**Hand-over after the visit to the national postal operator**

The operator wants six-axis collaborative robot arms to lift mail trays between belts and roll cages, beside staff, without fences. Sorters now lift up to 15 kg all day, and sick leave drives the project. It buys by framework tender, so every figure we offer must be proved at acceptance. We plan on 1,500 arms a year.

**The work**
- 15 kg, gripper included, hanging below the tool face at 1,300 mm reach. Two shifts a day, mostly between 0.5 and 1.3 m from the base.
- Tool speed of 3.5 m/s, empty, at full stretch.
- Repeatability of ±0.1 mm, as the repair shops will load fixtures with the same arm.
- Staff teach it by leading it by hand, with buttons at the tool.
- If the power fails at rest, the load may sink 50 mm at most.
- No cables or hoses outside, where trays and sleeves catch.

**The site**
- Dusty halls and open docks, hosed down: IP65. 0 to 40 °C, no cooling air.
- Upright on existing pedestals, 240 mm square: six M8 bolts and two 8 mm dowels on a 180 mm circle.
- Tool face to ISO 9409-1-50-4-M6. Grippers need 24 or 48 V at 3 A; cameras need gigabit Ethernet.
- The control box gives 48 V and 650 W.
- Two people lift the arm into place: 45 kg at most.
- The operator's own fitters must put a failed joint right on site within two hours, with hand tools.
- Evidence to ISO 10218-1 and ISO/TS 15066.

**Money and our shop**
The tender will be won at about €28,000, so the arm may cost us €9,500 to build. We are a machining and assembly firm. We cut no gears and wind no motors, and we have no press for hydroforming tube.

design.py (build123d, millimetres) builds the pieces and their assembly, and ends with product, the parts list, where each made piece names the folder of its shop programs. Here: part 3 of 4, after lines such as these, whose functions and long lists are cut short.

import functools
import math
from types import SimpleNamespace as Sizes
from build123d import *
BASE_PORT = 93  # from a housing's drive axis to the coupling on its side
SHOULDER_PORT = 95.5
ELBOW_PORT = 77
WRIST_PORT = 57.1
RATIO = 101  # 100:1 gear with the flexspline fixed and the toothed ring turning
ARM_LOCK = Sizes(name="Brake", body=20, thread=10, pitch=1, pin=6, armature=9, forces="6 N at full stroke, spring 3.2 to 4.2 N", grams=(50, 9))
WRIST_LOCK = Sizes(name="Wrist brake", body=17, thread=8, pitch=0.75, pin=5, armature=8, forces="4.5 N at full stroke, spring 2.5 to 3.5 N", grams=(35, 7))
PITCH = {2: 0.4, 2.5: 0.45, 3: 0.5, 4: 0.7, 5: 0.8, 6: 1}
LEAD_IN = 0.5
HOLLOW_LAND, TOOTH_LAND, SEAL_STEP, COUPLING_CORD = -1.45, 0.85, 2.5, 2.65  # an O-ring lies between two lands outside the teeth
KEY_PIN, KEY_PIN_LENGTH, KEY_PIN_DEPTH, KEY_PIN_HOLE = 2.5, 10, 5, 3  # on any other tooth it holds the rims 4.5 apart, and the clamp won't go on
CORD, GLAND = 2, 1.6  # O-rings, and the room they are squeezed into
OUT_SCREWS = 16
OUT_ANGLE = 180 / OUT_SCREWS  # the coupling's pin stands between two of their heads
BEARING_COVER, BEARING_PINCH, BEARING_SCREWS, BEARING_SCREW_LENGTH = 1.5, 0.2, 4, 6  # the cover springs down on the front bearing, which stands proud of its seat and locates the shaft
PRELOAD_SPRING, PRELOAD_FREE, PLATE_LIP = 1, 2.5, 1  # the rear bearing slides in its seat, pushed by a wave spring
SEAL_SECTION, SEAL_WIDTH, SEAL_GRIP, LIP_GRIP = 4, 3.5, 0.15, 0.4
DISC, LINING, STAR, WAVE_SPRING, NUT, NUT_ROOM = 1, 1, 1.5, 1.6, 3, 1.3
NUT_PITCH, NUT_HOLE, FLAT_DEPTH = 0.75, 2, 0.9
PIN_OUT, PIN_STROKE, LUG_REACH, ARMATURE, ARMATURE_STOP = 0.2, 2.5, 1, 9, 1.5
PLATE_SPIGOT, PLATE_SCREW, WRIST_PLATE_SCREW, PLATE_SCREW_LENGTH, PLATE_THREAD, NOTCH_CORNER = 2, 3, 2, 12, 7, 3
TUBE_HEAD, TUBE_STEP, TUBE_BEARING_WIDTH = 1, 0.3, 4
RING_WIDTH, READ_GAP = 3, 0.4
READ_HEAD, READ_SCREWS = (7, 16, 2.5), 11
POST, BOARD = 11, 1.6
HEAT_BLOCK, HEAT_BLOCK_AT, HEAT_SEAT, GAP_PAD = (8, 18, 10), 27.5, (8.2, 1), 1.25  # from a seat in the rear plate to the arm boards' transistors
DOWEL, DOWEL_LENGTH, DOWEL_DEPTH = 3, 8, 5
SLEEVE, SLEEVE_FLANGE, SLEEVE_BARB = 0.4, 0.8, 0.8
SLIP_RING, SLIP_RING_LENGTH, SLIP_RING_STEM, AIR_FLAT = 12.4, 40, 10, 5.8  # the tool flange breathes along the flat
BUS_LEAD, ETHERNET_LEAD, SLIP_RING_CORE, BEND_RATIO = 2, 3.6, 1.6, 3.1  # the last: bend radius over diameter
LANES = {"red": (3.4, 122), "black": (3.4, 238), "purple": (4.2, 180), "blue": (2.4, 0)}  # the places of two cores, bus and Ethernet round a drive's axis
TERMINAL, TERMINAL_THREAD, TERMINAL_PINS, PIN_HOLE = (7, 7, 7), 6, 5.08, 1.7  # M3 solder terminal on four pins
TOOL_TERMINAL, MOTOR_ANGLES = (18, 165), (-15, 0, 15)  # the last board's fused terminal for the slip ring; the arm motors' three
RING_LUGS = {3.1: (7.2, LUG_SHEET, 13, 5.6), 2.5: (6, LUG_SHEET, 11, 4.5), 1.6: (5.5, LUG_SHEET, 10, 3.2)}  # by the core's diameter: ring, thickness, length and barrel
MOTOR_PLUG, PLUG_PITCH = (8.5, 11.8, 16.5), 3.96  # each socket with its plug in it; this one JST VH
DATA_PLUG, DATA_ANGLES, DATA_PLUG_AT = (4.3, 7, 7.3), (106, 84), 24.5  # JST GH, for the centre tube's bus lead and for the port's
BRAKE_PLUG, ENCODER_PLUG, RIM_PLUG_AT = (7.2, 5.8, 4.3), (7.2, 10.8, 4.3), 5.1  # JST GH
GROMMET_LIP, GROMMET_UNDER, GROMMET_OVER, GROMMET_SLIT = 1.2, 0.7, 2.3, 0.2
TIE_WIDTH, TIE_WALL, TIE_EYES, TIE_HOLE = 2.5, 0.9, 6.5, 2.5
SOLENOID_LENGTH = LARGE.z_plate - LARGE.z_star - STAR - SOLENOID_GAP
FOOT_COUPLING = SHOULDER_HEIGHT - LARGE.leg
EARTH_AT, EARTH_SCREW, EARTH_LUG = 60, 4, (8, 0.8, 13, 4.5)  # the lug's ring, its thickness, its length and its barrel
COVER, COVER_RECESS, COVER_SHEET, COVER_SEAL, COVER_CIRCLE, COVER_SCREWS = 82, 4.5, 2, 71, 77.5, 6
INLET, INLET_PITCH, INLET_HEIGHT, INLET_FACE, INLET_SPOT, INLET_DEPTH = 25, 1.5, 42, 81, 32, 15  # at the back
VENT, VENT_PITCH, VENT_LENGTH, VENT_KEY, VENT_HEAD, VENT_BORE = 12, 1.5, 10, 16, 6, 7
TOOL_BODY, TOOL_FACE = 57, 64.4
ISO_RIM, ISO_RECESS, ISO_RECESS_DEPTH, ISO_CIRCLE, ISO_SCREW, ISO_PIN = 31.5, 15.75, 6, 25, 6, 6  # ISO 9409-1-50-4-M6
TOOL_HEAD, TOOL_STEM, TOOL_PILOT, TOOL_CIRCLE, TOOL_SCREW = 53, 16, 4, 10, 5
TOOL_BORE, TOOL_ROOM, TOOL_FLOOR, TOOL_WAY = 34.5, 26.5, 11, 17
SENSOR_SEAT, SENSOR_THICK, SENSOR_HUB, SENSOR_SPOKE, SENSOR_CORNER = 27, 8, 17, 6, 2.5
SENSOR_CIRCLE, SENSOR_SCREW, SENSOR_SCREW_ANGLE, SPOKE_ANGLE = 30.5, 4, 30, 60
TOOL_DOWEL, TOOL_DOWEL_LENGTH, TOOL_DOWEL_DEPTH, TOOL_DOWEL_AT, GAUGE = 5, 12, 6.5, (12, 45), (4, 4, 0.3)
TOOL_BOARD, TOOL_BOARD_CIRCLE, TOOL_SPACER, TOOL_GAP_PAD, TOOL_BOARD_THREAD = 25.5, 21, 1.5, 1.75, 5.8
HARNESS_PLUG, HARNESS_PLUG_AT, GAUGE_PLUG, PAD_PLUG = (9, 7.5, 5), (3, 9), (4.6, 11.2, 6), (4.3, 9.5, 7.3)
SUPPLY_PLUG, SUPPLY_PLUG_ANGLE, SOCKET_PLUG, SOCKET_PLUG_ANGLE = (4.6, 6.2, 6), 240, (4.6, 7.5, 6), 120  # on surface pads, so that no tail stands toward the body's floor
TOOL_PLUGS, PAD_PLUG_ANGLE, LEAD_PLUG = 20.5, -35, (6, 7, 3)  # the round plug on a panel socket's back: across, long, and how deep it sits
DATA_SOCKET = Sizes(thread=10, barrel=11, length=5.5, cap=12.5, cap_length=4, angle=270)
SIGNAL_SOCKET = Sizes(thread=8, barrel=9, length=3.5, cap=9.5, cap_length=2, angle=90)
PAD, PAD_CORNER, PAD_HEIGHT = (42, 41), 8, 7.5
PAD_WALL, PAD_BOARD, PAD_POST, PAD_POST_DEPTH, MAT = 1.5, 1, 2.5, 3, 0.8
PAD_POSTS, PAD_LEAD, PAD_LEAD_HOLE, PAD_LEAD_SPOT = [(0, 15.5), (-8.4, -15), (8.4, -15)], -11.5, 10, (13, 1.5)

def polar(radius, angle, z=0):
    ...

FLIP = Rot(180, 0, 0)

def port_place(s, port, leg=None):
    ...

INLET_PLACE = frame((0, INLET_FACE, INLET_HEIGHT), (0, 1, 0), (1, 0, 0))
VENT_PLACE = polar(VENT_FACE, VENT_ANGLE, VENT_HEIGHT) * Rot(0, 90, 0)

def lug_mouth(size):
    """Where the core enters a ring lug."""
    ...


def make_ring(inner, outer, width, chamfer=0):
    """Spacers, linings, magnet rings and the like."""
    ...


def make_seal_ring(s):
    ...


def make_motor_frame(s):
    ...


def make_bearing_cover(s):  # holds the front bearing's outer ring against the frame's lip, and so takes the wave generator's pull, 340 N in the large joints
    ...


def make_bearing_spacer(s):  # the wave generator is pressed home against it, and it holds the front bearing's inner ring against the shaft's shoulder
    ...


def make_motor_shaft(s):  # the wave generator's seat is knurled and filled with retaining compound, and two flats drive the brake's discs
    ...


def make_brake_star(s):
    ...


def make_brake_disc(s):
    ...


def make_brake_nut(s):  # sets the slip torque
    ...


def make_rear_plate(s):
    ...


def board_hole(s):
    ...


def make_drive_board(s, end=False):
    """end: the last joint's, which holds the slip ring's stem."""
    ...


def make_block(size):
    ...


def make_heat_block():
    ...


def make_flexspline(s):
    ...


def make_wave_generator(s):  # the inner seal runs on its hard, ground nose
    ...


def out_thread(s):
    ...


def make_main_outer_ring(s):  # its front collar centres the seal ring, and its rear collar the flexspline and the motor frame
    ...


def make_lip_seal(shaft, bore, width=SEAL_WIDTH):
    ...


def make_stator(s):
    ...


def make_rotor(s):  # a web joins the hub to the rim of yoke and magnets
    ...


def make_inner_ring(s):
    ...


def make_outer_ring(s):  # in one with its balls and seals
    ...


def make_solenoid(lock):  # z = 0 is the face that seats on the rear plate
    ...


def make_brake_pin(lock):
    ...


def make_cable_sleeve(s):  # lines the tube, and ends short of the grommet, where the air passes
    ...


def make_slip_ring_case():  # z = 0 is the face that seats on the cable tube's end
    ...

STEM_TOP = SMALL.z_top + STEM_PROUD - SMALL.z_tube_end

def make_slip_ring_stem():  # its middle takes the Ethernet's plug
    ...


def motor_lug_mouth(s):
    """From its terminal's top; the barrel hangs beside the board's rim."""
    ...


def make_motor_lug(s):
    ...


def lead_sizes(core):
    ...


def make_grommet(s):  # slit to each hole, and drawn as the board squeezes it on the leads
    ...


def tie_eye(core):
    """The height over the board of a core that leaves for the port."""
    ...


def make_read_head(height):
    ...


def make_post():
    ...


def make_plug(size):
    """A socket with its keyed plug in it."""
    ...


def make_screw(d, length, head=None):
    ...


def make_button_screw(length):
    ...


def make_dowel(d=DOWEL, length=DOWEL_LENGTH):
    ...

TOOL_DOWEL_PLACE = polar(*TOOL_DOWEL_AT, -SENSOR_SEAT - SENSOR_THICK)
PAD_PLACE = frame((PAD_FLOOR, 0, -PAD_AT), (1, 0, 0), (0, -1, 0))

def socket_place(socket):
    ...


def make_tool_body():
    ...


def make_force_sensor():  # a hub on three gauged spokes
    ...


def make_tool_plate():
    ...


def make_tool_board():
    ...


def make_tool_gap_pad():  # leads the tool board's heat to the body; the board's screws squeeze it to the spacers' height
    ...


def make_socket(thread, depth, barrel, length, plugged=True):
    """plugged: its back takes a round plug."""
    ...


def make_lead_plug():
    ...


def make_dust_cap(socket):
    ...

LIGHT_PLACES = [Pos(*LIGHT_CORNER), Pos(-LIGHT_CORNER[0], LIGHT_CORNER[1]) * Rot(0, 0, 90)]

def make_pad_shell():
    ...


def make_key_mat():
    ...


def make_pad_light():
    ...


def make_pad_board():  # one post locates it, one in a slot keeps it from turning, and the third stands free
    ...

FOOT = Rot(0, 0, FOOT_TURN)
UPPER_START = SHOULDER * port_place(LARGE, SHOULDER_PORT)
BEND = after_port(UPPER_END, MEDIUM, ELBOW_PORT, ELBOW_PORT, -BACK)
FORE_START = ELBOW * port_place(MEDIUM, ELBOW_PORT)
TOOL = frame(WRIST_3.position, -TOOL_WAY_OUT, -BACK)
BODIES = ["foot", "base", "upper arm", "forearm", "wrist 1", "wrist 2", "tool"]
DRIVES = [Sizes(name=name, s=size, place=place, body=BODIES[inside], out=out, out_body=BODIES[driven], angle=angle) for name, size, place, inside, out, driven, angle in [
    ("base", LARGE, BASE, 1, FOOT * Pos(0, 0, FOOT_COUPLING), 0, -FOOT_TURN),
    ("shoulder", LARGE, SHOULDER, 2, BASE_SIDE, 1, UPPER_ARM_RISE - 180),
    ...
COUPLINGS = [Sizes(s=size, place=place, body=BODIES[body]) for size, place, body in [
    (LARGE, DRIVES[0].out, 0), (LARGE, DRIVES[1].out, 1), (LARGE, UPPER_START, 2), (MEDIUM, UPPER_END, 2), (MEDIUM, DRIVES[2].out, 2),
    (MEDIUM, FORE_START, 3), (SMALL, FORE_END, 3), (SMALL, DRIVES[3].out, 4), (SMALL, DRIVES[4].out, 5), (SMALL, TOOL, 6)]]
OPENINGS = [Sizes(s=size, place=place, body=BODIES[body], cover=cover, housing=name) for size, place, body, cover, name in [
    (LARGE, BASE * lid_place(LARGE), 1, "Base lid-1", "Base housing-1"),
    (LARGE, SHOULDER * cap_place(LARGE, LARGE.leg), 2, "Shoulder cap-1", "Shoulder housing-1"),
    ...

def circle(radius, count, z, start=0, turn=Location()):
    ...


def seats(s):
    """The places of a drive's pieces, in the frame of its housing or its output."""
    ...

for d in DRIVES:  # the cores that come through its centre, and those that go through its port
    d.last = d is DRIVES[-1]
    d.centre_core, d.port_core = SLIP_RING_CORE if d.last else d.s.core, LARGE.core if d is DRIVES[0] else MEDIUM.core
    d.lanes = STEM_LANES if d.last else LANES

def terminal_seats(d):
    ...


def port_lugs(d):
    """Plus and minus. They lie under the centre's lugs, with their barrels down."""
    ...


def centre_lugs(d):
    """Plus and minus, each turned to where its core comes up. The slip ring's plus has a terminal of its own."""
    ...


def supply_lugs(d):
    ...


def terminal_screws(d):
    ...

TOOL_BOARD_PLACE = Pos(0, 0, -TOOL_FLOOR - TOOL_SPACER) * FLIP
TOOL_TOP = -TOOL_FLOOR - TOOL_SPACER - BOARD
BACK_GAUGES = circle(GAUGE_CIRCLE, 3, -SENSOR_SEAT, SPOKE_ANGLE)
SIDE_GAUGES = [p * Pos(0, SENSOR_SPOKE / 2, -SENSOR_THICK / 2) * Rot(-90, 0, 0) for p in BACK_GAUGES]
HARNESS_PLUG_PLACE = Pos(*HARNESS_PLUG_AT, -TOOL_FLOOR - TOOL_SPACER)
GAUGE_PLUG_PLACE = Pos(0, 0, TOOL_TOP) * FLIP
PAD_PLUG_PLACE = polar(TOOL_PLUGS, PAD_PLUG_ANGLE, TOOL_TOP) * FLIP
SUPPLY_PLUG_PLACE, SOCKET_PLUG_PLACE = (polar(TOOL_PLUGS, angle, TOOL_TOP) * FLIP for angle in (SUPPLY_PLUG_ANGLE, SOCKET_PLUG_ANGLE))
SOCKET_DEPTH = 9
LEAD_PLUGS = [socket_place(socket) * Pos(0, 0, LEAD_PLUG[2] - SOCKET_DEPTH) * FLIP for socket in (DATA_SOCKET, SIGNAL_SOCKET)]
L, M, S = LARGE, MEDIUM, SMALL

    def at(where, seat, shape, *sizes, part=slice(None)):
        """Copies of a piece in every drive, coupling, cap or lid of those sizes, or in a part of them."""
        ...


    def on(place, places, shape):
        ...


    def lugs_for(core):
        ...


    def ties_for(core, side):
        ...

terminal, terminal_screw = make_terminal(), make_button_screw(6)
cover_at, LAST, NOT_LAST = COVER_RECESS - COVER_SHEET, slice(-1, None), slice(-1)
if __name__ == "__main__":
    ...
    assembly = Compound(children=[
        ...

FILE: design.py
        *at("output", "output_ring", make_ring(S.tube_end, S.ring, RING_WIDTH, 0.2), S),  # Output encoder ring S
        *at("drive", "own", make_seal_ring(L), L),  # Seal ring L
        *at("drive", "own", make_seal_ring(M), M),  # Seal ring M
        *at("drive", "own", make_seal_ring(S), S),  # Seal ring S
        *at("drive", "seal", make_lip_seal(L.journal, L.journal + SEAL_SECTION), L),  # Lip seal L
        *at("drive", "seal", make_lip_seal(M.journal, M.journal + SEAL_SECTION), M),  # Lip seal M
        *at("drive", "seal", make_lip_seal(S.journal, S.journal + SEAL_SECTION), S),  # Lip seal S
        *at("drive", "own", make_main_outer_ring(L), L),  # Main outer ring L
        *at("drive", "own", make_main_outer_ring(M), M),  # Main outer ring M
        *at("drive", "own", make_main_outer_ring(S), S),  # Main outer ring S
        *at("drive", "own", make_flexspline(L), L),  # Flexspline L
        *at("drive", "own", make_flexspline(M), M),  # Flexspline M
        *at("drive", "own", make_flexspline(S), S),  # Flexspline S
        *at("drive", "own", make_wave_generator(L), L),  # Wave generator L
        *at("drive", "own", make_wave_generator(M), M),  # Wave generator M
        *at("drive", "own", make_wave_generator(S), S),  # Wave generator S
        *at("drive", "gear_screws", make_screw(L.screw, L.gear_length), L),  # Gear screw L
        *at("drive", "gear_screws", make_screw(M.screw, M.gear_length), M),  # Gear screw M
        *at("drive", "gear_screws", make_screw(S.screw, S.gear_length), S),  # Gear screw S
        *at("drive", "hold_screws", make_screw(L.screw, L.hold_length), L),  # Cartridge screw L
        *at("drive", "hold_screws", make_screw(M.screw, M.hold_length), M),  # Cartridge screw M
        *at("drive", "hold_screws", make_screw(S.screw, S.hold_length), S),  # Cartridge screw S
        *at("drive", "own", make_motor_frame(L), L),  # Motor frame L
        *at("drive", "own", make_motor_frame(M), M),  # Motor frame M
        *at("drive", "own", make_motor_frame(S), S),  # Motor frame S
        *at("drive", "own", make_stator(L), L),  # Stator L
        *at("drive", "own", make_stator(M), M),  # Stator M
        *at("drive", "own", make_stator(S), S),  # Stator S
        *at("drive", "rotor", make_rotor(L), L),  # Rotor L
        *at("drive", "rotor", make_rotor(M), M),  # Rotor M
        *at("drive", "rotor", make_rotor(S), S),  # Rotor S
        *at("drive", "own", make_motor_shaft(L), L),  # Motor shaft L
        *at("drive", "own", make_motor_shaft(M), M),  # Motor shaft M
        *at("drive", "own", make_motor_shaft(S), S),  # Motor shaft S
        *at("drive", "bearings", make_inner_ring(L), L),  # Bearing inner ring L
        *at("drive", "bearings", make_inner_ring(M), M),  # Bearing inner ring M
        *at("drive", "bearings", make_inner_ring(S), S),  # Bearing inner ring S
        *at("drive", "bearings", make_outer_ring(L), L),  # Bearing outer ring L
        *at("drive", "bearings", make_outer_ring(M), M),  # Bearing outer ring M
        *at("drive", "bearings", make_outer_ring(S), S),  # Bearing outer ring S
        *at("drive", "cover", make_bearing_cover(L), L),  # Bearing cover L
        *at("drive", "cover", make_bearing_cover(M), M),  # Bearing cover M
        *at("drive", "cover", make_bearing_cover(S), S),  # Bearing cover S
        *at("drive", "cover_screws", make_screw(2, BEARING_SCREW_LENGTH)),  # Bearing cover screw
        *at("drive", "spacer", make_bearing_spacer(L), L),  # Bearing spacer L
        *at("drive", "spacer", make_bearing_spacer(M), M),  # Bearing spacer M
        *at("drive", "spacer", make_bearing_spacer(S), S),  # Bearing spacer S
        *at("drive", "preload", make_ring(L.lip, L.bearing - 0.2, PRELOAD_SPRING), L),  # Preload spring L
        *at("drive", "preload", make_ring(M.lip, M.bearing - 0.2, PRELOAD_SPRING), M),  # Preload spring M
        *at("drive", "preload", make_ring(S.lip, S.bearing - 0.2, PRELOAD_SPRING), S),  # Preload spring S
        *at("drive", "discs", make_brake_disc(L), L),  # Brake disc L
        *at("drive", "discs", make_brake_disc(M), M),  # Brake disc M
        *at("drive", "discs", make_brake_disc(S), S),  # Brake disc S
        *at("drive", "linings", make_ring(L.brake_seat + 0.2, L.disc, LINING), L),  # Brake lining L
        *at("drive", "linings", make_ring(M.brake_seat + 0.2, M.disc, LINING), M),  # Brake lining M
        *at("drive", "linings", make_ring(S.brake_seat + 0.2, S.disc, LINING), S),  # Brake lining S
        *at("drive", "star", make_brake_star(L), L),  # Brake star L
        *at("drive", "star", make_brake_star(M), M),  # Brake star M
        *at("drive", "star", make_brake_star(S), S),  # Brake star S
        *at("drive", "spring", make_ring(L.brake_seat + 0.3, L.disc, WAVE_SPRING), L),  # Brake spring L
        *at("drive", "spring", make_ring(M.brake_seat + 0.3, M.disc, WAVE_SPRING), M),  # Brake spring M
        *at("drive", "spring", make_ring(S.brake_seat + 0.3, S.disc, WAVE_SPRING), S),  # Brake spring S
        *at("drive", "nut", make_brake_nut(L), L),  # Brake nut L
        *at("drive", "nut", make_brake_nut(M), M),  # Brake nut M
        *at("drive", "nut", make_brake_nut(S), S),  # Brake nut S
        *at("drive", "own", make_rear_plate(L), L),  # Rear plate L
        *at("drive", "own", make_rear_plate(M), M),  # Rear plate M
        *at("drive", "own", make_rear_plate(S), S),  # Rear plate S
        *at("drive", "motor_ring", make_ring(L.encoder_hub, L.ring, RING_WIDTH, 0.2), L),  # Motor encoder ring L
        *at("drive", "motor_ring", make_ring(M.encoder_hub, M.ring, RING_WIDTH, 0.2), M),  # Motor encoder ring M
        *at("drive", "motor_ring", make_ring(S.encoder_hub, S.ring, RING_WIDTH, 0.2), S),  # Motor encoder ring S
        *at("output", "own", make_cable_sleeve(L), L),  # Cable sleeve L
        *at("output", "own", make_cable_sleeve(M), M),  # Cable sleeve M
        *at("output", "own", make_cable_sleeve(S), S, part=NOT_LAST),  # Cable sleeve S
        *at("output", "tube_end", make_slip_ring_case(), part=LAST),  # Slip ring case
        *at("drive", "tube_end", make_slip_ring_stem(), part=LAST),  # Slip ring stem
        *at("drive", "stem_plug", make_lead_plug(), part=LAST),  # Ethernet plug
        *at("drive", "heat_block", make_heat_block(), L, M),  # Heat block
        *at("drive", "gap_pad", make_block((*HEAT_BLOCK[:2], GAP_PAD)), L, M),  # Gap pad
        *at("drive", "dowel", make_dowel()),  # Dowel
        *at("drive", "plate_screws", make_screw(PLATE_SCREW, PLATE_SCREW_LENGTH), L, M),  # Plate screw
        *at("drive", "plate_screws", make_screw(WRIST_PLATE_SCREW, PLATE_SCREW_LENGTH), S),  # Wrist plate screw
        *at("drive", "solenoid", make_solenoid(ARM_LOCK), L, M),  # Brake solenoid
        *at("drive", "solenoid", make_brake_pin(ARM_LOCK), L, M),  # Brake pin
        *at("drive", "solenoid", make_solenoid(WRIST_LOCK), S),  # Wrist brake solenoid
        *at("drive", "solenoid", make_brake_pin(WRIST_LOCK), S),  # Wrist brake pin
        *at("drive", "motor_head", make_read_head(4)),  # Motor read head
        *at("drive", "output_head", make_read_head(L.z_tube_end - L.z_plate + 0.4)),  # Output read head
        *at("drive", "head_screws", make_screw(2, 6)),  # Read head screw
        *at("drive", "posts", make_post()),  # Board post
        *at("drive", "board", make_drive_board(L), L, M),  # Arm drive board
        *at("drive", "board", make_drive_board(S), S, part=NOT_LAST),  # Wrist drive board
        *at("drive", "board", make_drive_board(S, end=True), part=LAST),  # End drive board
        *at("drive", "board_screws", make_button_screw(6)),  # Board screw
        *[d.place * p * terminal for d in DRIVES for p in terminal_seats(d)],  # Board terminal
        *[d.place * p * terminal_screw for d in DRIVES for p in terminal_screws(d)],  # Terminal screw
        *lugs_for(L.core),  # Supply lug L
        *lugs_for(M.core),  # Supply lug M
        *lugs_for(SLIP_RING_CORE),  # Slip ring lug
        *at("drive", "motor_lugs", make_motor_lug(L), L),  # Motor lug L
        *at("drive", "motor_lugs", make_motor_lug(M), M),  # Motor lug M
        *ties_for(L.core, 0),  # Bus tie L
        *ties_for(M.core, 0),  # Bus tie M
        *ties_for(L.core, 1),  # Ethernet tie L
        *ties_for(M.core, 1),  # Ethernet tie M
        *at("drive", "board", make_grommet(L), L),  # Grommet L
        *at("drive", "board", make_grommet(M), M),  # Grommet M
        *at("drive", "board", make_grommet(S), S, part=NOT_LAST),  # Grommet S
        *at("drive", "data_plugs", make_plug(DATA_PLUG)),  # Data plug
        *at("drive", "motor_plug", make_plug(MOTOR_PLUG), S),  # Motor plug
        *at("drive", "brake_plug", make_plug(BRAKE_PLUG)),  # Brake plug
        *at("drive", "encoder_plugs", make_plug(ENCODER_PLUG)),  # Encoder plug
        TOOL * make_tool_body(),  # Tool body-1
        *on(TOOL, circle(TOOL_BOARD_CIRCLE, 2, -TOOL_FLOOR, 90, FLIP), make_ring(1.35, 3, TOOL_SPACER)),  # Tool board spacer
        TOOL * Pos(0, 0, -TOOL_FLOOR - TOOL_GAP_PAD) * make_tool_gap_pad(),  # Tool gap pad-1
        TOOL * TOOL_BOARD_PLACE * make_tool_board(),  # Tool board-1

        *on(TOOL, circle(TOOL_BOARD_CIRCLE, 2, TOOL_TOP, 90, FLIP), make_screw(2.5, 8)),  # Tool board screw
        TOOL * HARNESS_PLUG_PLACE * make_plug(HARNESS_PLUG),  # Harness plug-1
        TOOL * GAUGE_PLUG_PLACE * make_plug(GAUGE_PLUG),  # Sensor plug-1
        TOOL * PAD_PLUG_PLACE * make_plug(PAD_PLUG),  # Pad plug-1
        TOOL * LEAD_PLUGS[0] * make_lead_plug(),  # Lead plug-1
        TOOL * LEAD_PLUGS[1] * make_lead_plug(),  # Signal lead plug-1
        TOOL * SUPPLY_PLUG_PLACE * make_plug(SUPPLY_PLUG),  # Supply plug-1
        TOOL * SOCKET_PLUG_PLACE * make_plug(SOCKET_PLUG),  # Socket plug-1
        TOOL * Pos(0, 0, -SENSOR_SEAT - SENSOR_THICK) * make_force_sensor(),  # Force sensor body-1
        *on(TOOL, BACK_GAUGES + SIDE_GAUGES, make_block(GAUGE)),  # Strain gauge
        *on(TOOL, circle(SENSOR_CIRCLE, 6, -SENSOR_SEAT - SENSOR_THICK, SENSOR_SCREW_ANGLE, FLIP), make_screw(SENSOR_SCREW, 16)),  # Sensor screw
        TOOL * Pos(0, 0, LEAD_IN - TOOL_BODY) * make_lip_seal(ISO_RIM, TOOL_BORE, 3),  # Tool seal-1
        TOOL * make_tool_plate(),  # Tool plate-1
        TOOL * TOOL_DOWEL_PLACE * Pos(0, 0, -TOOL_DOWEL_DEPTH) * make_dowel(TOOL_DOWEL, TOOL_DOWEL_LENGTH),  # Tool dowel-1
        *on(TOOL, circle(TOOL_CIRCLE, 4, -TOOL_HEAD, 0, FLIP), make_screw(TOOL_SCREW, 25)),  # Tool plate screw
        TOOL * socket_place(DATA_SOCKET) * make_socket(DATA_SOCKET.thread, SOCKET_DEPTH, DATA_SOCKET.barrel, DATA_SOCKET.length),  # Data socket-1
        TOOL * socket_place(DATA_SOCKET) * Pos(0, 0, DATA_SOCKET.length) * make_dust_cap(DATA_SOCKET),  # Data socket cap-1
        TOOL * socket_place(SIGNAL_SOCKET) * make_socket(SIGNAL_SOCKET.thread, SOCKET_DEPTH, SIGNAL_SOCKET.barrel, SIGNAL_SOCKET.length),  # Signal socket-1
        TOOL * socket_place(SIGNAL_SOCKET) * Pos(0, 0, SIGNAL_SOCKET.length) * make_dust_cap(SIGNAL_SOCKET),  # Signal socket cap-1
        TOOL * PAD_PLACE * make_pad_shell(),  # Pad shell-1
        TOOL * PAD_PLACE * make_key_mat(),  # Key mat-1
        *on(TOOL * PAD_PLACE * Pos(0, 0, PAD_HEIGHT - PAD_WALL), LIGHT_PLACES, make_pad_light()),  # Pad light
        TOOL * PAD_PLACE * make_pad_board(),  # Pad board-1
    ])

    # ------------------------------------------------------------ pieces
    CAST, BAR, STRONG, STEEL = "aluminium A356", "aluminium 6061-T6", "aluminium 7075-T6", "alloy steel 42CrMo4"
    GREY, BLUE = "#5a5b5d", "#9dc8e6"
    CAPSULE = f"capsule slip ring {SLIP_RING} mm, 48 V 7 A, two signals and gigabit Ethernet, with potted leads"
    SUPPLY_LUGS = {L.core: "Supply lug L", M.core: "Supply lug M", SLIP_RING_CORE: "Slip ring lug"}

    def made(name, material, finish, **more):
        return {name: {"folder": name.lower().replace(" ", "_"), "material": material, "finish": finish, **more}}

    def bought(name, what, material=None, finish=None, **more):
        return {name: {"bought": what, **({"material": material, "finish": finish or material} if material else {}), **more}}

    def thread(male, d, z0, z1, pitch=None, place=Location()):
        return {"male": male, "d": d, "pitch": pitch or PITCH[d], "from": (place * Pos(0, 0, z0)).position, "to": (place * Pos(0, 0, z1)).position}

    def socket_screw(name, d, length):
        """Class 12.9, zinc flake, with a locking patch (not the earth screw). Gear, cartridge, output and tool plate screws have a sealing coat under the head."""
        return bought(name, f"ISO4762 M{d:g}x{length}")

    entries = [
        made("Foot", BAR, "aluminium"), made("Foot cover", "aluminium 5052-H32", "aluminium"), bought("Foot O-ring", f"ORING {2 * COVER_SEAL}x{CORD}"),
        bought("Earth lug", "ring terminal M4, 4 mm2, tinned", "copper", "nickel"), socket_screw("Earth screw", EARTH_SCREW, 8),
        made("Light board", "FR4", "white plastic"), made("Light ring", "PC", "#8fdcf8 plastic"),
        *[made(name, CAST, GREY + " paint") for name in ("Base housing", "Shoulder housing", "Elbow bend", "Elbow housing", "Wrist housing", "End housing")],
        made("Upper tube", CAST, "aluminium"), made("Forearm tube", CAST, "aluminium"),
        *[made(name, "PP", BLUE + " plastic") for name in ("Shoulder cap", "Elbow cap", "Wrist cap")], *[made(name, "PP", GREY + " plastic") for name in ("Base lid", "Wrist lid")],
        *[made(name, "FR4", "green plastic") for name in ("Arm drive board", "Wrist drive board", "End drive board", "Tool board", "Pad board")],
        made("Tool body", BAR, "aluminium"), made("Force sensor body", STRONG, "aluminium"), made("Tool plate", STRONG, "aluminium"),
        made("Pad shell", "PC-ABS", "#3c3d3f plastic"), made("Key mat", "rubber EPDM", "#47484a plastic"), made("Pad light", "PC", "white plastic"),
        bought("Cover screw", "ISO7380 M3x8"), bought("Board screw", "ISO7380 M3x6"), bought("Dowel", f"ISO2338 {DOWEL}x{DOWEL_LENGTH}"), bought("Coupling pin", f"ISO2338 {KEY_PIN}x{KEY_PIN_LENGTH}"),
        *[bought("Lid O-ring " + s.tag, f"ORING {2 * s.lid_spigot}x{CORD}") for s in (L, S)],  # those of caps and lids are of 50 Shore, and greased
        socket_screw("Plate screw", PLATE_SCREW, PLATE_SCREW_LENGTH), socket_screw("Wrist plate screw", WRIST_PLATE_SCREW, PLATE_SCREW_LENGTH), socket_screw("Bearing cover screw", 2, BEARING_SCREW_LENGTH),
        socket_screw("Read head screw", 2, 6), socket_screw("Tool board screw", 2.5, 8), bought("Tool board spacer", "spacer 2.7x6x1.5", "PA6", "white plastic"),
        socket_screw("Sensor screw", SENSOR_SCREW, 16), socket_screw("Tool plate screw", TOOL_SCREW, 25), bought("Tool dowel", f"ISO2338 {TOOL_DOWEL}x{TOOL_DOWEL_LENGTH}"),
        bought("Base socket", "M23 hybrid panel socket, 48 V 30 A, earth, bus and Ethernet, with potted leads, IP67", "brass", "nickel", grams=95, threads=[thread(True, INLET, 0, -INLET_DEPTH, INLET_PITCH)]),
        bought("Vent", f"membrane vent M{VENT}x{VENT_PITCH}, ePTFE, 4000 ml/min at 7 kPa, with seal, IP67", "PA6", "grey plastic", grams=2, threads=[thread(True, VENT, 0, -VENT_LENGTH, VENT_PITCH)]),
        bought("Slip ring case", CAPSULE, "PBT-GF30", "black plastic", grams=9), bought("Slip ring stem", CAPSULE, "PBT-GF30", "black plastic", grams=3),
        bought("Motor read head", "absolute magnetic encoder read head 5 V, 17 bit", "PBT-GF30", "black plastic", grams=2),
        bought("Output read head", "absolute magnetic encoder read head 5 V, 20 bit, with a turn counter that needs no supply", "PBT-GF30", "black plastic", grams=2),
        bought("Board post", f"hexagon spacer M3x{POST}, male and female", "brass", threads=[thread(True, 3, 0, -6), thread(False, 3, POST, POST - 6)]),
        bought("Board terminal", "solder terminal M3, four pins, tinned, 50 A", "brass", "nickel", threads=[thread(False, 3, TERMINAL[2], TERMINAL[2] - TERMINAL_THREAD)]),
        bought("Terminal screw", "ISO7380 M3x6"),  # with a locking patch, tightened to 0.5 Nm
        *[bought(name, f"crimp ring terminal M3, {what}, tinned, with insulated barrel", "copper", "nickel") for name, what in (
            ("Supply lug L", "4 mm2"), ("Supply lug M", "2.5 mm2"), ("Slip ring lug", "0.75 mm2"), ("Motor lug L", "4 mm2, bent 90 degrees"), ("Motor lug M", "2.5 mm2, bent 90 degrees"))],
        *[bought(f"{lead} tie {tag}", "stand-off cable tie with two loops and push mount, 2.5 mm", "PA6", "white plastic") for lead in ("Bus", "Ethernet") for tag in "LM"],
        bought("Motor plug", "JST VH connector, latching, 3 poles, 10 A", "PA6", "white plastic", grams=2),
        *[bought(name, f"JST GH connector, {what}", "PA6", "white plastic", grams=0.4) for name, what in (
            ("Brake plug", "side entry, 2 poles"), ("Encoder plug", "side entry, 6 poles"), ("Pad plug", "5 poles"), ("Data plug", "3 poles"))],
        *[bought(name, f"latching board connector, {what}, 1.25 mm pitch, 2.5 A a pole", "PA6", "black plastic", grams=1) for name, what in (
            ("Sensor plug", "2 x 7 poles"), ("Harness plug", "surface mount, side entry, 2 x 4 poles"), ("Socket plug", "surface mount, 2 x 4 poles"), ("Supply plug", "surface mount, 2 x 3 poles"))],
        *[bought(name, f"keyed round plug, {what}", "PA6", "black plastic", grams=0.5) for name, what in (
            ("Lead plug", "2 poles 5 A and four shielded pairs"), ("Signal lead plug", "8 poles, 1.5 A a pole"), ("Ethernet plug", "four shielded pairs"))],
        made("Heat block", BAR, "aluminium"), *[bought(name, "thermal gap pad, 5 W/mK, tacky", "silicone", "grey plastic") for name in ("Gap pad", "Tool gap pad")],
        bought("Strain gauge", "foil strain gauge, full shear bridge, 1 kohm", "PET", "#c88a3a plastic"),
        bought("Tool seal", "lip seal 63x69x3", "rubber NBR", "black rubber"),
        bought("Data socket", "hybrid panel socket M10x1, 2 poles 5 A and four pairs, with seal, IP67", "brass", "nickel", grams=8, threads=[thread(True, DATA_SOCKET.thread, 0, -SOCKET_DEPTH, 1)]),
        bought("Signal socket", "M8 panel socket, 8 poles, 30 V, 1.5 A a pole, with seal, IP67", "brass", "nickel", grams=5, threads=[thread(True, SIGNAL_SOCKET.thread, 0, -SOCKET_DEPTH, 1)]),
        bought("Data socket cap", "dust plug for the hybrid socket", "TPE", "black plastic"), bought("Signal socket cap", "dust plug for M8 socket", "TPE", "black plastic")]
    for lock in (ARM_LOCK, WRIST_LOCK):
        unit = f"locking solenoid {lock.body} mm, 48 V, 24 W for 0.1 s to pull and 0.5 W to hold, {lock.forces}, hardened {lock.pin} mm pin in a steel guide"
        entries += [bought(lock.name + " solenoid", unit, "steel", grams=lock.grams[0], threads=[thread(True, lock.thread, 0, -SOLENOID_LENGTH, lock.pitch)]),
                    bought(lock.name + " pin", unit, "steel", grams=lock.grams[1])]
    for s in (L, M, S):
        t, g = " " + s.tag, s.grams
        reducer, motor = f"strain wave reducer size {s.gear_size}, 100:1, hat type", f"frameless brushless motor {2 * s.stator} mm, 48 V, {s.motor}"
        main = f"crossed roller bearing {2 * s.gear} mm, with screw holes"
        entries += [
            made("Clamp half" + t, STRONG, "aluminium"), made("Band" + t, "rubber EPDM", "black rubber"), made("Output flange" + t, STEEL, "steel"),
            made("Cable tube" + t, BAR, "aluminium"), made("Encoder hub" + t, "stainless steel 303", "stainless steel"),
            made("Seal ring" + t, BAR, "aluminium"), made("Motor frame" + t, BAR, "aluminium"), made("Rear plate" + t, BAR, "aluminium"),
            made("Motor shaft" + t, "stainless steel 303", "stainless steel", threads=[thread(True, 2 * s.brake_seat, s.z_bearing, s.z_spring, NUT_PITCH)]),
            made("Brake nut" + t, "free-cutting steel 11SMnPb30", "zinc steel", threads=[thread(False, 2 * s.brake_seat, 0, NUT, NUT_PITCH)]),
            made("Brake star" + t, "stainless spring steel 301", "stainless steel"), made("Brake disc" + t, "stainless spring steel 301", "stainless steel"),
            made("Bearing cover" + t, "stainless spring steel 301", "stainless steel"), made("Bearing spacer" + t, "stainless steel 303", "stainless steel"),
            bought("Brake lining" + t, f"friction ring {2 * s.disc:g}x{2 * s.brake_seat + 0.4:g}x{LINING}, resin-bonded brake lining, friction 0.3 to 0.45", "bakelite", "#6b4a2b plastic"),
            socket_screw("Clamp screw" + t, s.clamp_screw, s.clamp_length), socket_screw("Gear screw" + t, s.screw, s.gear_length),
            socket_screw("Cartridge screw" + t, s.screw, s.hold_length), socket_screw("Output screw" + t, s.screw, s.out_length),
            bought("Flexspline" + t, reducer, "steel", grams=g.flexspline), bought("Circular spline" + t, reducer, "steel", grams=g.spline), bought("Wave generator" + t, reducer, "steel", grams=g.wave),
            bought("Main inner ring" + t, main, "steel", grams=g.inner, threads=[thread(False, s.screw, s.z_race, s.z_race + out_thread(s), place=p) for p in circle(s.out_circle, OUT_SCREWS, 0, OUT_ANGLE)]),
            bought("Main outer ring" + t, main, "steel", grams=g.outer),
            bought("Stator" + t, motor, "steel", "copper", grams=g.stator), bought("Rotor" + t, motor, "steel", grams=g.rotor),
            bought("Bearing inner ring" + t, s.bearing_name, "steel"), bought("Bearing outer ring" + t, s.bearing_name, "steel"),
            bought("Tube bearing inner ring" + t, s.tube_bearing_name, "steel"), bought("Tube bearing outer ring" + t, s.tube_bearing_name, "steel"),
            bought("Brake spring" + t, s.spring, "spring steel", "steel"),
            bought("Preload spring" + t, f"wave spring for a {2 * s.bearing:g} mm bearing, {PRELOAD_FREE} high, {s.preload} N at {PRELOAD_SPRING}", "spring steel", "steel"),
            bought("Grommet" + t, f"slit grommet for a {2 * board_hole(s):g} mm hole, for leads of {s.core}, {s.core}, {BUS_LEAD} and {ETHERNET_LEAD} mm", "TPE", "black rubber"),
            bought("Cable sleeve" + t, f"snap-in cable sleeve {2 * s.tube_bore:g} mm", "PA12", "white plastic"),
            bought("Motor encoder ring" + t, f"magnetic encoder ring {2 * s.encoder_hub:g}x{2 * s.ring} mm, absolute", "steel", "blackened steel"),
            bought("Output encoder ring" + t, f"magnetic encoder ring {2 * s.tube_end:g}x{2 * s.ring} mm, absolute", "steel", "blackened steel"),
            bought("Lip seal" + t, f"lip seal {2 * s.journal}x{2 * (s.journal + SEAL_SECTION)}x{SEAL_WIDTH}", "rubber NBR", "black rubber"),
            bought("Inner seal" + t, f"lip seal {2 * s.nose}x{2 * s.nose_seal:g}x{s.nose_width}", "rubber FKM", "black rubber"),
            bought("Housing O-ring" + t, f"ORING {2 * s.gear}x{CORD}"), bought("Cap O-ring" + t, f"ORING {2 * s.spigot:g}x{CORD}"), bought("Coupling O-ring" + t, f"ORING {2 * s.step:g}x{COUPLING_CORD}")]

    # ------------------------------------------------------------ bodies, joins, joints and the order of assembly
    bodies, joins, joints, stops, couples, drives = {name: [] for name in BODIES}, [], [], [], [], []
    counts, wiring = {}, []

    def take(body, piece, count=1):
        """The next copies of a piece, which go on that body."""
        first = counts.get(piece, 0)
        counts[piece] = first + count
        names = [f"{piece}-{first + k + 1}" for k in range(count)]
        bodies.setdefault(body, []).extend(names)
        return names

    def put(names, place=None, way=(0, 0, 1), travel=40):
        names = [names] if isinstance(names, str) else names
        return {"put": names, "from": (place * Pos(*way)).position - place.position, "travel": travel} if place else {"put": names}

    def group(name, *steps):
        return [{"group": name, "steps": [step for some in steps for step in (some if isinstance(some, list) else [some])]}]

    def join(how, *pairs):
        joins.extend([a, b, how] for a, b in pairs)

    REAR, FRONT = (0, 0, 1), (0, 0, -1)

    def pin_up(number, hollowed):
        """A coupling's pin, into its hollowed rim."""
        c, pin = COUPLINGS[number], f"Coupling pin-{number + 1}"
        bodies[c.body].append(pin)
        join("press", (pin, hollowed))
        return put(pin, c.place, REAR, 15)

    def wire_up(d, board, stem, screws):
        """Through the service hole, once the arm stands: the grommet goes round the leads and into the board, and the lugs go on their terminals."""
        if d.last:
            join("press", ("Ethernet plug-1", stem))
            wiring.append(put(take(d.body, "Ethernet plug"), d.place, REAR, 60))
        else:
            grommet, = take(d.body, "Grommet " + d.s.tag)
            join("snap", (grommet, board))
            wiring.append(put(grommet, d.place, REAR, 70))
        for core, seat in supply_lugs(d):
            x, y, _ = (seat * Pos(-RING_LUGS[core][2] / 3, 0, 0)).position
            moves = [(0, 0, 8), (0.12 * d.s.r - x, -y, 0), (0, 0, 60)]
            wiring.append({"put": take(d.body, SUPPLY_LUGS[core]), "path": [(d.place * Pos(move)).position - d.place.position for move in moves]})
        wiring.append(put(screws, d.place, REAR, 60))

    def joint_module(number, housing_name, port):
        """One drive in its housing: its copies, joins and joints, and the steps that build it. port: the number of the coupling on its side. The motor frame is warmed to take its bearing.
        The cartridge's own leads are connected on the bench. A joint is changed whole, at its two clamps, once the leads to its neighbours are undone under the caps and the Ethernet lead is drawn back.
        In the shop, the encoder rings pull off and the rear plate lifts from the brake."""
        d = DRIVES[number]
        s, p, t, fixed, turning, spinning, last = d.s, d.place, " " + d.s.tag, d.body, d.out_body, d.name + " rotor", d.last
        shell, = take(fixed, housing_name)
        can, stator, cover, preload, plate, flex, outer, seal_ring, lip, o_ring = (take(fixed, name + t)[0] for name in (
            "Motor frame", "Stator", "Bearing cover", "Preload spring", "Rear plate", "Flexspline", "Main outer ring", "Seal ring", "Lip seal", "Housing O-ring"))
        shaft, rotor, spacer, wave, star, spring, nut, hub, hub_cup, motor_ring = (take(spinning, name + t)[0] for name in (
            "Motor shaft", "Rotor", "Bearing spacer", "Wave generator", "Brake star", "Brake spring", "Brake nut", "Encoder hub", "Tube bearing outer ring", "Motor encoder ring"))
        flange, tube, inner_seal, tube_race, spline, inner, output_ring = (take(turning, name + t)[0] for name in (
            "Output flange", "Cable tube", "Inner seal", "Tube bearing inner ring", "Circular spline", "Main inner ring", "Output encoder ring"))
        races, cups = take(spinning, "Bearing inner ring" + t, 2), take(fixed, "Bearing outer ring" + t, 2)
        discs, linings = take(spinning, "Brake disc" + t, 2), take(spinning, "Brake lining" + t, 2)
        (dowel,), (solenoid,), (pin,) = take(fixed, "Dowel"), take(fixed, s.lock.name + " solenoid"), take(d.name + " brake pin", s.lock.name + " pin")
        board, = take(fixed, "End drive board" if last else "Wrist drive board" if s is S else "Arm drive board")
        lining = take(turning, "Slip ring case") + take(fixed, "Slip ring stem") if last else take(turning, "Cable sleeve" + t)
        poles, size = len(terminal_seats(d)), " L" if d.port_core == L.core else " M"
        plugs = take(fixed, "Board terminal", poles) + take(fixed, "Data plug", 2) + take(fixed, "Motor plug", s is S) + take(fixed, "Brake plug") + take(fixed, "Encoder plug", 2)
        ties, screws = take(fixed, "Bus tie" + size) + take(fixed, "Ethernet tie" + size), take(fixed, "Terminal screw", poles)
        motor_leads = [] if s is S else [put(take(fixed, "Motor lug" + t, 3), p, REAR), put(screws[2:], p, REAR)]
        cooler = [] if s is S else take(fixed, "Heat block") + take(fixed, "Gap pad")
        join("press", (dowel, shell), (wave, shaft), (lip, seal_ring), *[(race, shaft) for race in races], (cups[0], can),
             (tube, flange), (inner_seal, flange), (hub, shaft), (hub_cup, hub))
        join("glue", (stator, can), (rotor, shaft), (nut, shaft), *zip(cooler, [plate] + cooler))  # the nut by thread locker
        join("glue", (motor_ring, hub), (output_ring, tube))  # by a retaining compound of medium strength, which lets go under a puller
        join("glue" if last else "snap", (lining[0], tube))
        join("solder", *[(plug, board) for plug in plugs])
        join("snap", *[(tie, board) for tie in ties])
        wire_up(d, board, lining[-1], screws if s is S else screws[:2])
        # Each range is the controller's two turns. The elbow's last 15 degrees of fold bring the wrist against the shoulder, and the controller keeps it from there.
        axis, origin, housing_moves = Plane(p).z_dir, p.position, BODIES.index(fixed) > BODIES.index(turning)
        on_body, moves = (turning, fixed) if housing_moves else (fixed, turning)
        joints.extend([
            {"name": d.name, "type": "hinge", "on": on_body, "moves": moves, "at": origin + axis * (s.z_race + s.z_hat) / 2, "axis": axis, "range": [round(end - d.angle, 1) for end in (-360, 360)]},
            {"name": spinning, "type": "hinge", "on": fixed, "moves": spinning, "at": origin + axis * s.z_stator, "axis": axis},
            {"name": d.name + " brake", "type": "slide", "on": fixed, "moves": d.name + " brake pin", "at": (p * seats(s).solenoid[0]).position, "axis": -axis, "range": [0, PIN_STROKE], "holds_by": [pin, solenoid]}])
        stops.extend({"joint": d.name + " brake", "at": end, "between": [pin, solenoid]} for end in (0, PIN_STROKE))
        couples.append({"follows": spinning, "drive": d.name, "ratio": -RATIO if housing_moves else RATIO, "between": [wave, flex if housing_moves else spline], "unit": True})
        drives.append({"joint": d.name, "by": [stator, rotor], "rated": s.rated, "peak": s.peak, "speed": s.speed, "brake": True})
        name, reach = d.name + " ", s.z_board + 30
        return group(
            name + "joint", put(shell), put(dowel, p, FRONT, reach), pin_up(port, shell),
            group(name + "cartridge", put(can), put(stator, p, REAR, reach), put([races[0], cups[0]], p, FRONT), put(cover, p, FRONT), put(take(fixed, "Bearing cover screw", BEARING_SCREWS), p, FRONT),
                  group(name + "shaft", put(shaft), put(rotor, p, FRONT, reach),
                        [put(piece, p, REAR) for piece in (discs[0], linings[0], star, linings[1], discs[1], spring, nut)], put([races[1], cups[1]], p, REAR), put(hub, p, REAR)),
                  put(f"@{name}shaft", p, REAR, reach), put(preload, p, REAR), put(plate, p, REAR), put(take(fixed, "Wrist plate screw" if s is S else "Plate screw", 3), p, REAR),
                  put([solenoid, pin], p, REAR), put(motor_ring, p, REAR), put(spacer, p, FRONT), put(wave, p, FRONT),
                  group(name + "gear", put([inner, outer]), put(spline, p, FRONT), put(flex, p, REAR, 50)), put(f"@{name}gear", p, FRONT, 60),
                  group(name + "seal ring", put(seal_ring), put(lip, p, FRONT), put(o_ring, p, REAR)), put(f"@{name}seal ring", p, FRONT),
                  put(take(fixed, "Cartridge screw" + t, 2), p, FRONT, 60),
                  group(name + "output", put(flange), put(inner_seal, p, REAR), put(tube, p, FRONT, reach)), put(f"@{name}output", p, FRONT, reach),
                  put(take(turning, "Output screw" + t, OUT_SCREWS), p, FRONT, 50), put([tube_race, hub_cup], p, REAR), put(output_ring, p, REAR),
                  put(lining, p, REAR if last else FRONT, reach), [put(piece, p, REAR) for piece in cooler],
                  put(take(fixed, "Motor read head") + take(fixed, "Output read head"), p, REAR), put(take(fixed, "Read head screw", 4), p, REAR), put(take(fixed, "Board post", 3), p, REAR),
                  group(name + "board", put(board), put(plugs, p, REAR), put(ties, p, REAR)), put(f"@{name}board", p, REAR), put(take(fixed, "Board screw", 3), p, REAR), motor_leads),
            put(f"@{name}cartridge", p, FRONT, reach), put(take(fixed, "Gear screw" + t, s.screws), p, FRONT, 70))

    def couple_up(number, new, way, toothed, hollowed):
        """The O-ring, the new piece from the same side, the clamp, and the band, which is stretched over the arm's free end."""
        c = COUPLINGS[number]
        t = " " + c.s.tag
        halves, screws, (band,) = take(c.body, "Clamp half" + t, 2), take(c.body, "Clamp screw" + t, 2), take(c.body, "Band" + t)
        join("clamp", *[(half, rim) for half in halves for rim in (toothed, hollowed)])
        return [put(take(c.body, "Coupling O-ring" + t), c.place, way), put(new, c.place, way),
                *[put(names[k], c.place, (0, side, 0), c.s.r + 10) for names in (halves, screws) for k, side in enumerate((1, -1))], {"put": [band], "in_place": "opened"}]

    def close(o):
        bodies[o.body].append(o.cover)
        join("snap", (o.cover, o.housing))
        return [put(take(o.body, ("Lid" if "lid" in o.cover else "Cap") + " O-ring " + o.s.tag), o.place, REAR, 15), put(o.cover, o.place, REAR, 25)]

    def tool_end():
        """The slip ring's leads are plugged and threaded through the board as the flange is clamped on. The rest is wired from the open front: the sensor is plugged before it is seated,
        and the sockets' leads come through its windows. Their round plugs are pushed on before the plate shuts the flange."""
        pad, tool = TOOL * PAD_PLACE, functools.partial(take, "tool")
        (body,), (board,), (sensor,), (seal,), (shell,), (mat,), (keys,) = map(tool, ("Tool body", "Tool board", "Force sensor body", "Tool seal", "Pad shell", "Key mat", "Pad board"))
        harness, plugs, gauges, lights = tool("Harness plug"), tool("Sensor plug") + tool("Pad plug") + tool("Supply plug") + tool("Socket plug"), tool("Strain gauge", 6), tool("Pad light", 2)
        sockets = [(name, TOOL * socket_place(socket), tool(plug)[0]) for name, socket, plug in (("Data socket", DATA_SOCKET, "Lead plug"), ("Signal socket", SIGNAL_SOCKET, "Signal lead plug"))]
        join("solder", *[(plug, board) for plug in harness + plugs])
        join("glue", *[(gauge, sensor) for gauge in gauges], ("Tool gap pad-1", body))
        join("glue", (shell, body), (mat, shell), *[(light, shell) for light in lights])
        join("press", (seal, body), ("Tool dowel-1", "Tool plate-1"), *[(piece, name + "-1") for name, _, plug in sockets for piece in (name + " cap-1", plug)])
        return [
            *group("tool flange", put(body), pin_up(9, body), put(tool("Tool gap pad"), TOOL, FRONT, 70), put(tool("Tool board spacer", 2), TOOL, FRONT, 70),
                   group("tool board", put(board), put(harness, TOOL, REAR), put(plugs, TOOL, FRONT)), put("@tool board", TOOL, FRONT, 70), put(tool("Tool board screw", 2), TOOL, FRONT, 70),
                   group("pad", put(shell), put(lights, pad, FRONT, 15), put(mat, pad, FRONT, 15), put(keys, pad, FRONT, 15)), put("@pad", pad, REAR, 20)),
            *couple_up(9, "@tool flange", FRONT, "Output flange S-3", body),
            *group("force sensor", put(sensor), put(gauges, TOOL, REAR)), put("@force sensor", TOOL, FRONT, 50), put(tool("Sensor screw", 6), TOOL, FRONT, 50),
            *[step for name, place, plug in sockets for step in (put(tool(name), place, REAR, 20), put(tool(name + " cap"), place, REAR, 20),
                                                                 {"put": [plug], "path": [Plane(place).z_dir * -10, Plane(TOOL).z_dir * -30]})],
            put(seal, TOOL, FRONT), *group("tool plate", put(tool("Tool plate")), put(tool("Tool dowel"), TOOL, REAR)), put("@tool plate", TOOL, FRONT), put(tool("Tool plate screw", 4), TOOL, FRONT, 50)]

    join("glue", ("Light board-1", "Foot-1"), ("Light ring-1", "Foot-1"))  # bedded in sealant
    order = [
        put(take("foot", "Foot")), pin_up(0, "Foot-1"), put(take("foot", "Base socket"), FOOT * INLET_PLACE), put(take("foot", "Vent"), FOOT * VENT_PLACE),
        put(take("foot", "Light board"), FOOT), put(take("foot", "Light ring"), FOOT),
        put(take("foot", "Earth lug"), FOOT, FRONT, 70), put(take("foot", "Earth screw"), FOOT, FRONT, 80),
        put(take("foot", "Foot O-ring"), FOOT, FRONT, 15), put(take("foot", "Foot cover"), FOOT, FRONT, 15), put(take("foot", "Cover screw", COVER_SCREWS), FOOT, FRONT, 15),
        *joint_module(0, "Base housing", 1), *couple_up(0, "@base joint", REAR, "Output flange L-1", "Foot-1"),
        *joint_module(1, "Shoulder housing", 2), *couple_up(1, "@shoulder joint", REAR, "Output flange L-2", "Base housing-1"),
        *couple_up(2, take("upper arm", "Upper tube"), REAR, "Upper tube-1", "Shoulder housing-1"),
        *group("elbow bend", put(take("upper arm", "Elbow bend")), pin_up(3, "Elbow bend-1"), pin_up(4, "Elbow bend-1")), *couple_up(3, "@elbow bend", FRONT, "Upper tube-1", "Elbow bend-1"),
        *joint_module(2, "Elbow housing", 5), *couple_up(4, "@elbow joint", REAR, "Output flange M-1", "Elbow bend-1"),
        *couple_up(5, take("forearm", "Forearm tube"), REAR, "Forearm tube-1", "Elbow housing-1"),
        *joint_module(3, "Wrist housing", 6), *couple_up(6, "@wrist 1 joint", FRONT, "Forearm tube-1", "Wrist housing-1"),
        *joint_module(4, "Wrist housing", 7), *couple_up(7, "@wrist 2 joint", FRONT, "Output flange S-1", "Wrist housing-2"),
        *joint_module(5, "End housing", 8), *couple_up(8, "@wrist 3 joint", FRONT, "Output flange S-2", "End housing-1"),
        *tool_end(), *wiring, *[step for o in OPENINGS for step in close(o)]]

    # ------------------------------------------------------------ cables
    # Four leads run through each joint: two fine-stranded FEP cores, the bus pair, and the Ethernet's four shielded pairs in a soft braid. A grommet grips them where they come up through a board,
    # and ties where they leave it for the port, so that no lug or plug takes twist or pull. Between the two they twist freely, and their bends give the 3 mm that a full turn takes up.
    # Wrist 3 has a slip ring instead.
    HARNESS = [lead_sizes(core) for core in [L.core] * 2 + [M.core] * 4 + [SLIP_RING_CORE]]  # up to each drive, and to the slip ring
    SLACK = {"red": 12, "black": 19, "purple": 26, "blue": 6}  # how far each swings out in the arm's tubes
    PORT_TURN, PORT_LEAD_IN = 60, 7  # how the bundle lies in a port, and how far before it the leads meet

    def run(body, place, size, *path):
        """A lead along straight lines, whose corners are rounded."""
        path, bend = [Vector(p) for p in path], BEND_RATIO * size
        ways = [(b - a).normalized() for a, b in zip(path, path[1:])]
        points = [(path[0], ways[0])]
        for corner, before, after in zip(path[1:], ways, ways[1:]):
            reach = bend * math.tan(math.radians(before.get_angle(after)) / 2)
            points += [(corner - before * reach, before), (corner + after * reach, after)]
        return [[body, (place * Pos(xyz)).position, (place * Pos(way)).position - place.position] for xyz, way in points + [(path[-1], ways[-1])]]

    def reverse(points):
        return [[body, xyz, -way] for body, xyz, way in reversed(points)]

    def twist(place, before, after, swing=0):
        """Two runs, and the lead's way between them as it winds about the axis of place."""
        (first, a, way), (second, b, _) = before[-1], after[0]
        (r, t0, z0), (_, t1, z1) = ((math.hypot(p.X, p.Y), math.degrees(math.atan2(p.Y, p.X)), p.Z) for p in (Plane(place).to_local_coords(end) for end in (a, b)))
        turn = (t1 - t0 + 170) % 360 - 170
        steps = [(first, 0.25, swing * 0.7), (first, 0.5, swing), (second, 0.75, swing * 0.7)]
        return before + [[body, (place * polar(r + out, t0 + turn * k, z0 + (z1 - z0) * k)).position, way] for body, k, out in steps] + after

    def lane(colour, z, turn=0):
        radius, angle = LANES[colour]
        return polar(radius, angle + turn, z).position

    def eye(d, colour, along=0):
        """Where a lead passes its tie, or so far along from there."""
        tie = seats(d.s).ties[colour in ("black", "blue")]
        return (tie * Pos(along, 0, tie_eye(d.port_core) + TIE_EYES * (colour in ("purple", "blue")))).position

    def data_pole(d, k):
        return (seats(d.s).data_plugs[k] * Pos(0, 0, DATA_PLUG[2])).position

    def over(point, z):
        return Vector(point.X, point.Y, z)

    def arch(start, to, bend):
        """The corner over start that lets a lead bend at once and then run straight to that point."""
        far, rise, bend = (over(to, start.Z) - start).length, to.Z - start.Z, bend + 0.1
        return [start + Vector(0, 0, bend * far / (rise + math.sqrt(rise ** 2 + far * (far - 2 * bend)))), to]

    def centre_run(d, colour):
        """Up through the grommet, or out of the slip ring's stem: to its lug or plug, and the Ethernet to its tie."""
        size, foot = lead_sizes(d.centre_core)[colour], d.s.z_tube_end
        if d.last:
            foot += STEM_TOP + (LEAD_PLUG[1] - LEAD_PLUG[2]) * (colour == "blue")
        start, bend = polar(*d.lanes[colour], foot).position, BEND_RATIO * size
        if colour == "blue":
            path = [*arch(over(start, max(foot, d.s.z_top + GROMMET_OVER)), eye(d, colour, -0.55 * bend), bend), eye(d, colour)]
        elif colour == "purple":
            end = data_pole(d, 0)
            path = [over(start, end.Z + bend + 0.2), over(end, end.Z + bend + 0.2), end]
        else:
            end = (centre_lugs(d)[colour == "black"] * lug_mouth(RING_LUGS[size])).position
            path = [over(start, end.Z), end]
        return run(d.body, d.place, size, start, *path)

    def port_run(d, port, colour, beyond):
        """From its lug or plug through its tie, down to the middle of the port and beyond it."""
        size = lead_sizes(d.port_core)[colour]
        end, bend = (port_place(d.s, port) * Pos(lane(colour, beyond, PORT_TURN))).position, BEND_RATIO * size
        if colour == "blue":
            path = [eye(d, colour)]
        elif colour == "purple":
            path = [data_pole(d, 1), *arch(data_pole(d, 1), eye(d, colour, -0.55 * bend), bend)]
        else:
            path = [(port_lugs(d)[colour == "black"] * lug_mouth(RING_LUGS[size])).position]
        return run(d.body, d.place, size, *path, eye(d, colour, d.s.port_bend), end - Vector(PORT_LEAD_IN, 0, 0), end)

    def hop(k, colour):
        """A lead from the base socket or the board before to drive k's board, or from the last board to the slip ring."""
        if k == 6:
            return reverse(centre_run(DRIVES[5], colour))
        d, before = DRIVES[k], DRIVES[k - 1]
        mouth = lambda drive: drive.s.z_web - TUBE_HEAD - SLEEVE_FLANGE
        through = lambda drive, points: twist(drive.place, points, centre_run(drive, colour))
        (u, v, _), size = lane(colour, 0), HARNESS[k][colour]
        if k == 0:
            z = INLET_HEIGHT + v
            return through(d, run("foot", FOOT, size, (u, INLET_FACE - INLET_DEPTH, z), (u, v, z), (u, v, FOOT_COUPLING + mouth(d))))
        if k == 1:
            return through(d, port_run(before, BASE_PORT, colour, mouth(d)))
        if k == 2:
            bend = run("upper arm", BEND, size, (ELBOW_PORT, -v, ELBOW_PORT - u), (u, -v, ELBOW_PORT - u), (u, -v, -mouth(d)))
            return through(d, twist(UPPER_START, port_run(before, SHOULDER_PORT, colour, 10), bend, SLACK[colour]))
        if k == 3:
            return twist(FORE_START, port_run(before, ELBOW_PORT, colour, 10), reverse(port_run(d, WRIST_PORT, colour, 10)), SLACK[colour])
        return reverse(through(before, port_run(d, WRIST_PORT, colour, mouth(before))))

    def cable(d, finish, points):
        return {"d": d, "finish": finish + " plastic", "through": points}

    def motor_wires(d):
        """Through the rear plate's notch: up to their lugs beside the board's rim, or in the wrist round the rim to a plug."""
        s, bend = d.s, BEND_RATIO * d.s.lead
        if s is S:
            plug, out = s.z_top + MOTOR_PLUG[2], s.lead_circle + 2 * bend + 0.2
            path = [(s.lead_exit, s.z_brake), (s.lead_exit, s.z_plate - 4), (out, s.z_board), (out, plug + bend + 0.1), (s.lead_circle, plug + bend + 0.1), (s.lead_circle, plug)]
            return [run(d.body, d.place, s.lead, *[(x, y, z) for x, z in path]) for y in (-PLUG_PITCH, 0, PLUG_PITCH)]
        out, _, end = (seats(s).motor_lugs[1] * motor_lug_mouth(s)).position
        path = [(s.lead_exit, s.z_brake), (s.lead_exit, s.z_plate - 3), (out, end - 0.35 * bend), (out, end)]
        return [run(d.body, d.place, s.lead, *[polar(r, angle, z).position for r, z in path]) for angle in MOTOR_ANGLES]

    def leads(d):
        """The motor's three wires, and the brake's and the encoders' leads, which go round the board's rim to sockets on its top."""
        s, spot = d.s, seats(d.s)
        wires = [cable(s.lead, "orange", points) for points in motor_wires(d)]
        starts = [spot.solenoid[0] * polar(s.lock.body / 2, -90, 5.5)] + [head * Pos(READ_HEAD[0] / 2, 0, 1.5) for head in spot.motor_head + spot.output_head]
        for start, socket, colour in zip(starts, spot.brake_plug + spot.encoder_plugs, ("red", "grey", "grey")):
            mouth, turn = ((socket * Pos(x, 0, BRAKE_PLUG[2] / 2)).position for x in (BRAKE_PLUG[0] / 2, BRAKE_PLUG[0] / 2 + 4.5))
            wires.append(cable(1.2, colour, run(d.body, d.place, 1.2, start.position, (turn.X, turn.Y, start.position.Z), turn, mouth)))
        return wires

    def tool_leads():
        tip = lambda plug, size, x=0: (plug * Pos(x, 0, size[2])).position
        lead = lambda size, colour, *path: cable(size, colour, run("tool", TOOL, size, *path))
        low, tail, mouth = 1.1 - SENSOR_SEAT, S.z_tube_end - SLIP_RING_LENGTH, HARNESS_PLUG_PLACE.position + Vector(-HARNESS_PLUG[0] / 2, 0, 3.2)
        # The slip ring's supply lead lies in a loop, which lets it be plugged with the coupling open; each spoke's lead lies in a spiral.
        out = [lead(3.2, "purple", (-3, 2.5, tail), (-3, 2.5, 0), (17.5, 2.5, 0), (17.5, -18, 0), (-12, -17, 0), (-12, mouth.Y, mouth.Z), mouth)]
        for back, side, angle in zip(BACK_GAUGES, SIDE_GAUGES, range(SPOKE_ANGLE, 360, 120)):
            out.append(lead(0.4, "grey", *[(side * Pos(0, y, z)).position for y, z in ((0, GAUGE[2]), (0, 2), (-6, 2), (-6, -2))], tip(back, GAUGE) + (side * Pos(0, 0, -2)).position - side.position))
            spiral = [polar(r, angle + turn, low).position for r, turn in ((15, 10), (14, 70), (10, 130), (7, 185), (1, 260))]
            out.append(lead(1, "grey", tip(back, GAUGE, -1) + Vector(0, 0, 0.45), *spiral, (spiral[-1].X, spiral[-1].Y, tip(GAUGE_PLUG_PLACE, GAUGE_PLUG).Z)))
        for plug, size, back, thick, aside in ((SUPPLY_PLUG_PLACE, SUPPLY_PLUG, LEAD_PLUGS[0], 2.2, -1.9), (SOCKET_PLUG_PLACE, SOCKET_PLUG, LEAD_PLUGS[1], 2.8, 0)):
            start, end, turn = tip(plug, size), *((back * Pos(0, 0, LEAD_PLUG[1] + z)).position + Vector(aside, 0, 0) for z in (0, 9))
            out.append(lead(thick, "black", start, start - Vector(0, 0, 5), turn + Vector(1.5 * aside, 0, 13.5), turn, end))
        end, turn = (tip(LEAD_PLUGS[0], (0, 0, LEAD_PLUG[1] + z)) + Vector(1.2, 0, 0) for z in (0, BEND_RATIO * ETHERNET_LEAD + 0.1))
        out.append(lead(ETHERNET_LEAD, "blue", (0, -2.5, tail), (0, -2.5, 5), over(turn, 1 - SENSOR_SEAT), turn, end))
        start, end = (PAD_PLACE * Pos(0, PAD_LEAD, 0)).position, tip(PAD_PLUG_PLACE, PAD_PLUG)
        return out + [lead(1.4, "grey", start, start - Vector(8, 0, 0), (19, 1, low), (end.X, end.Y, low), end)]
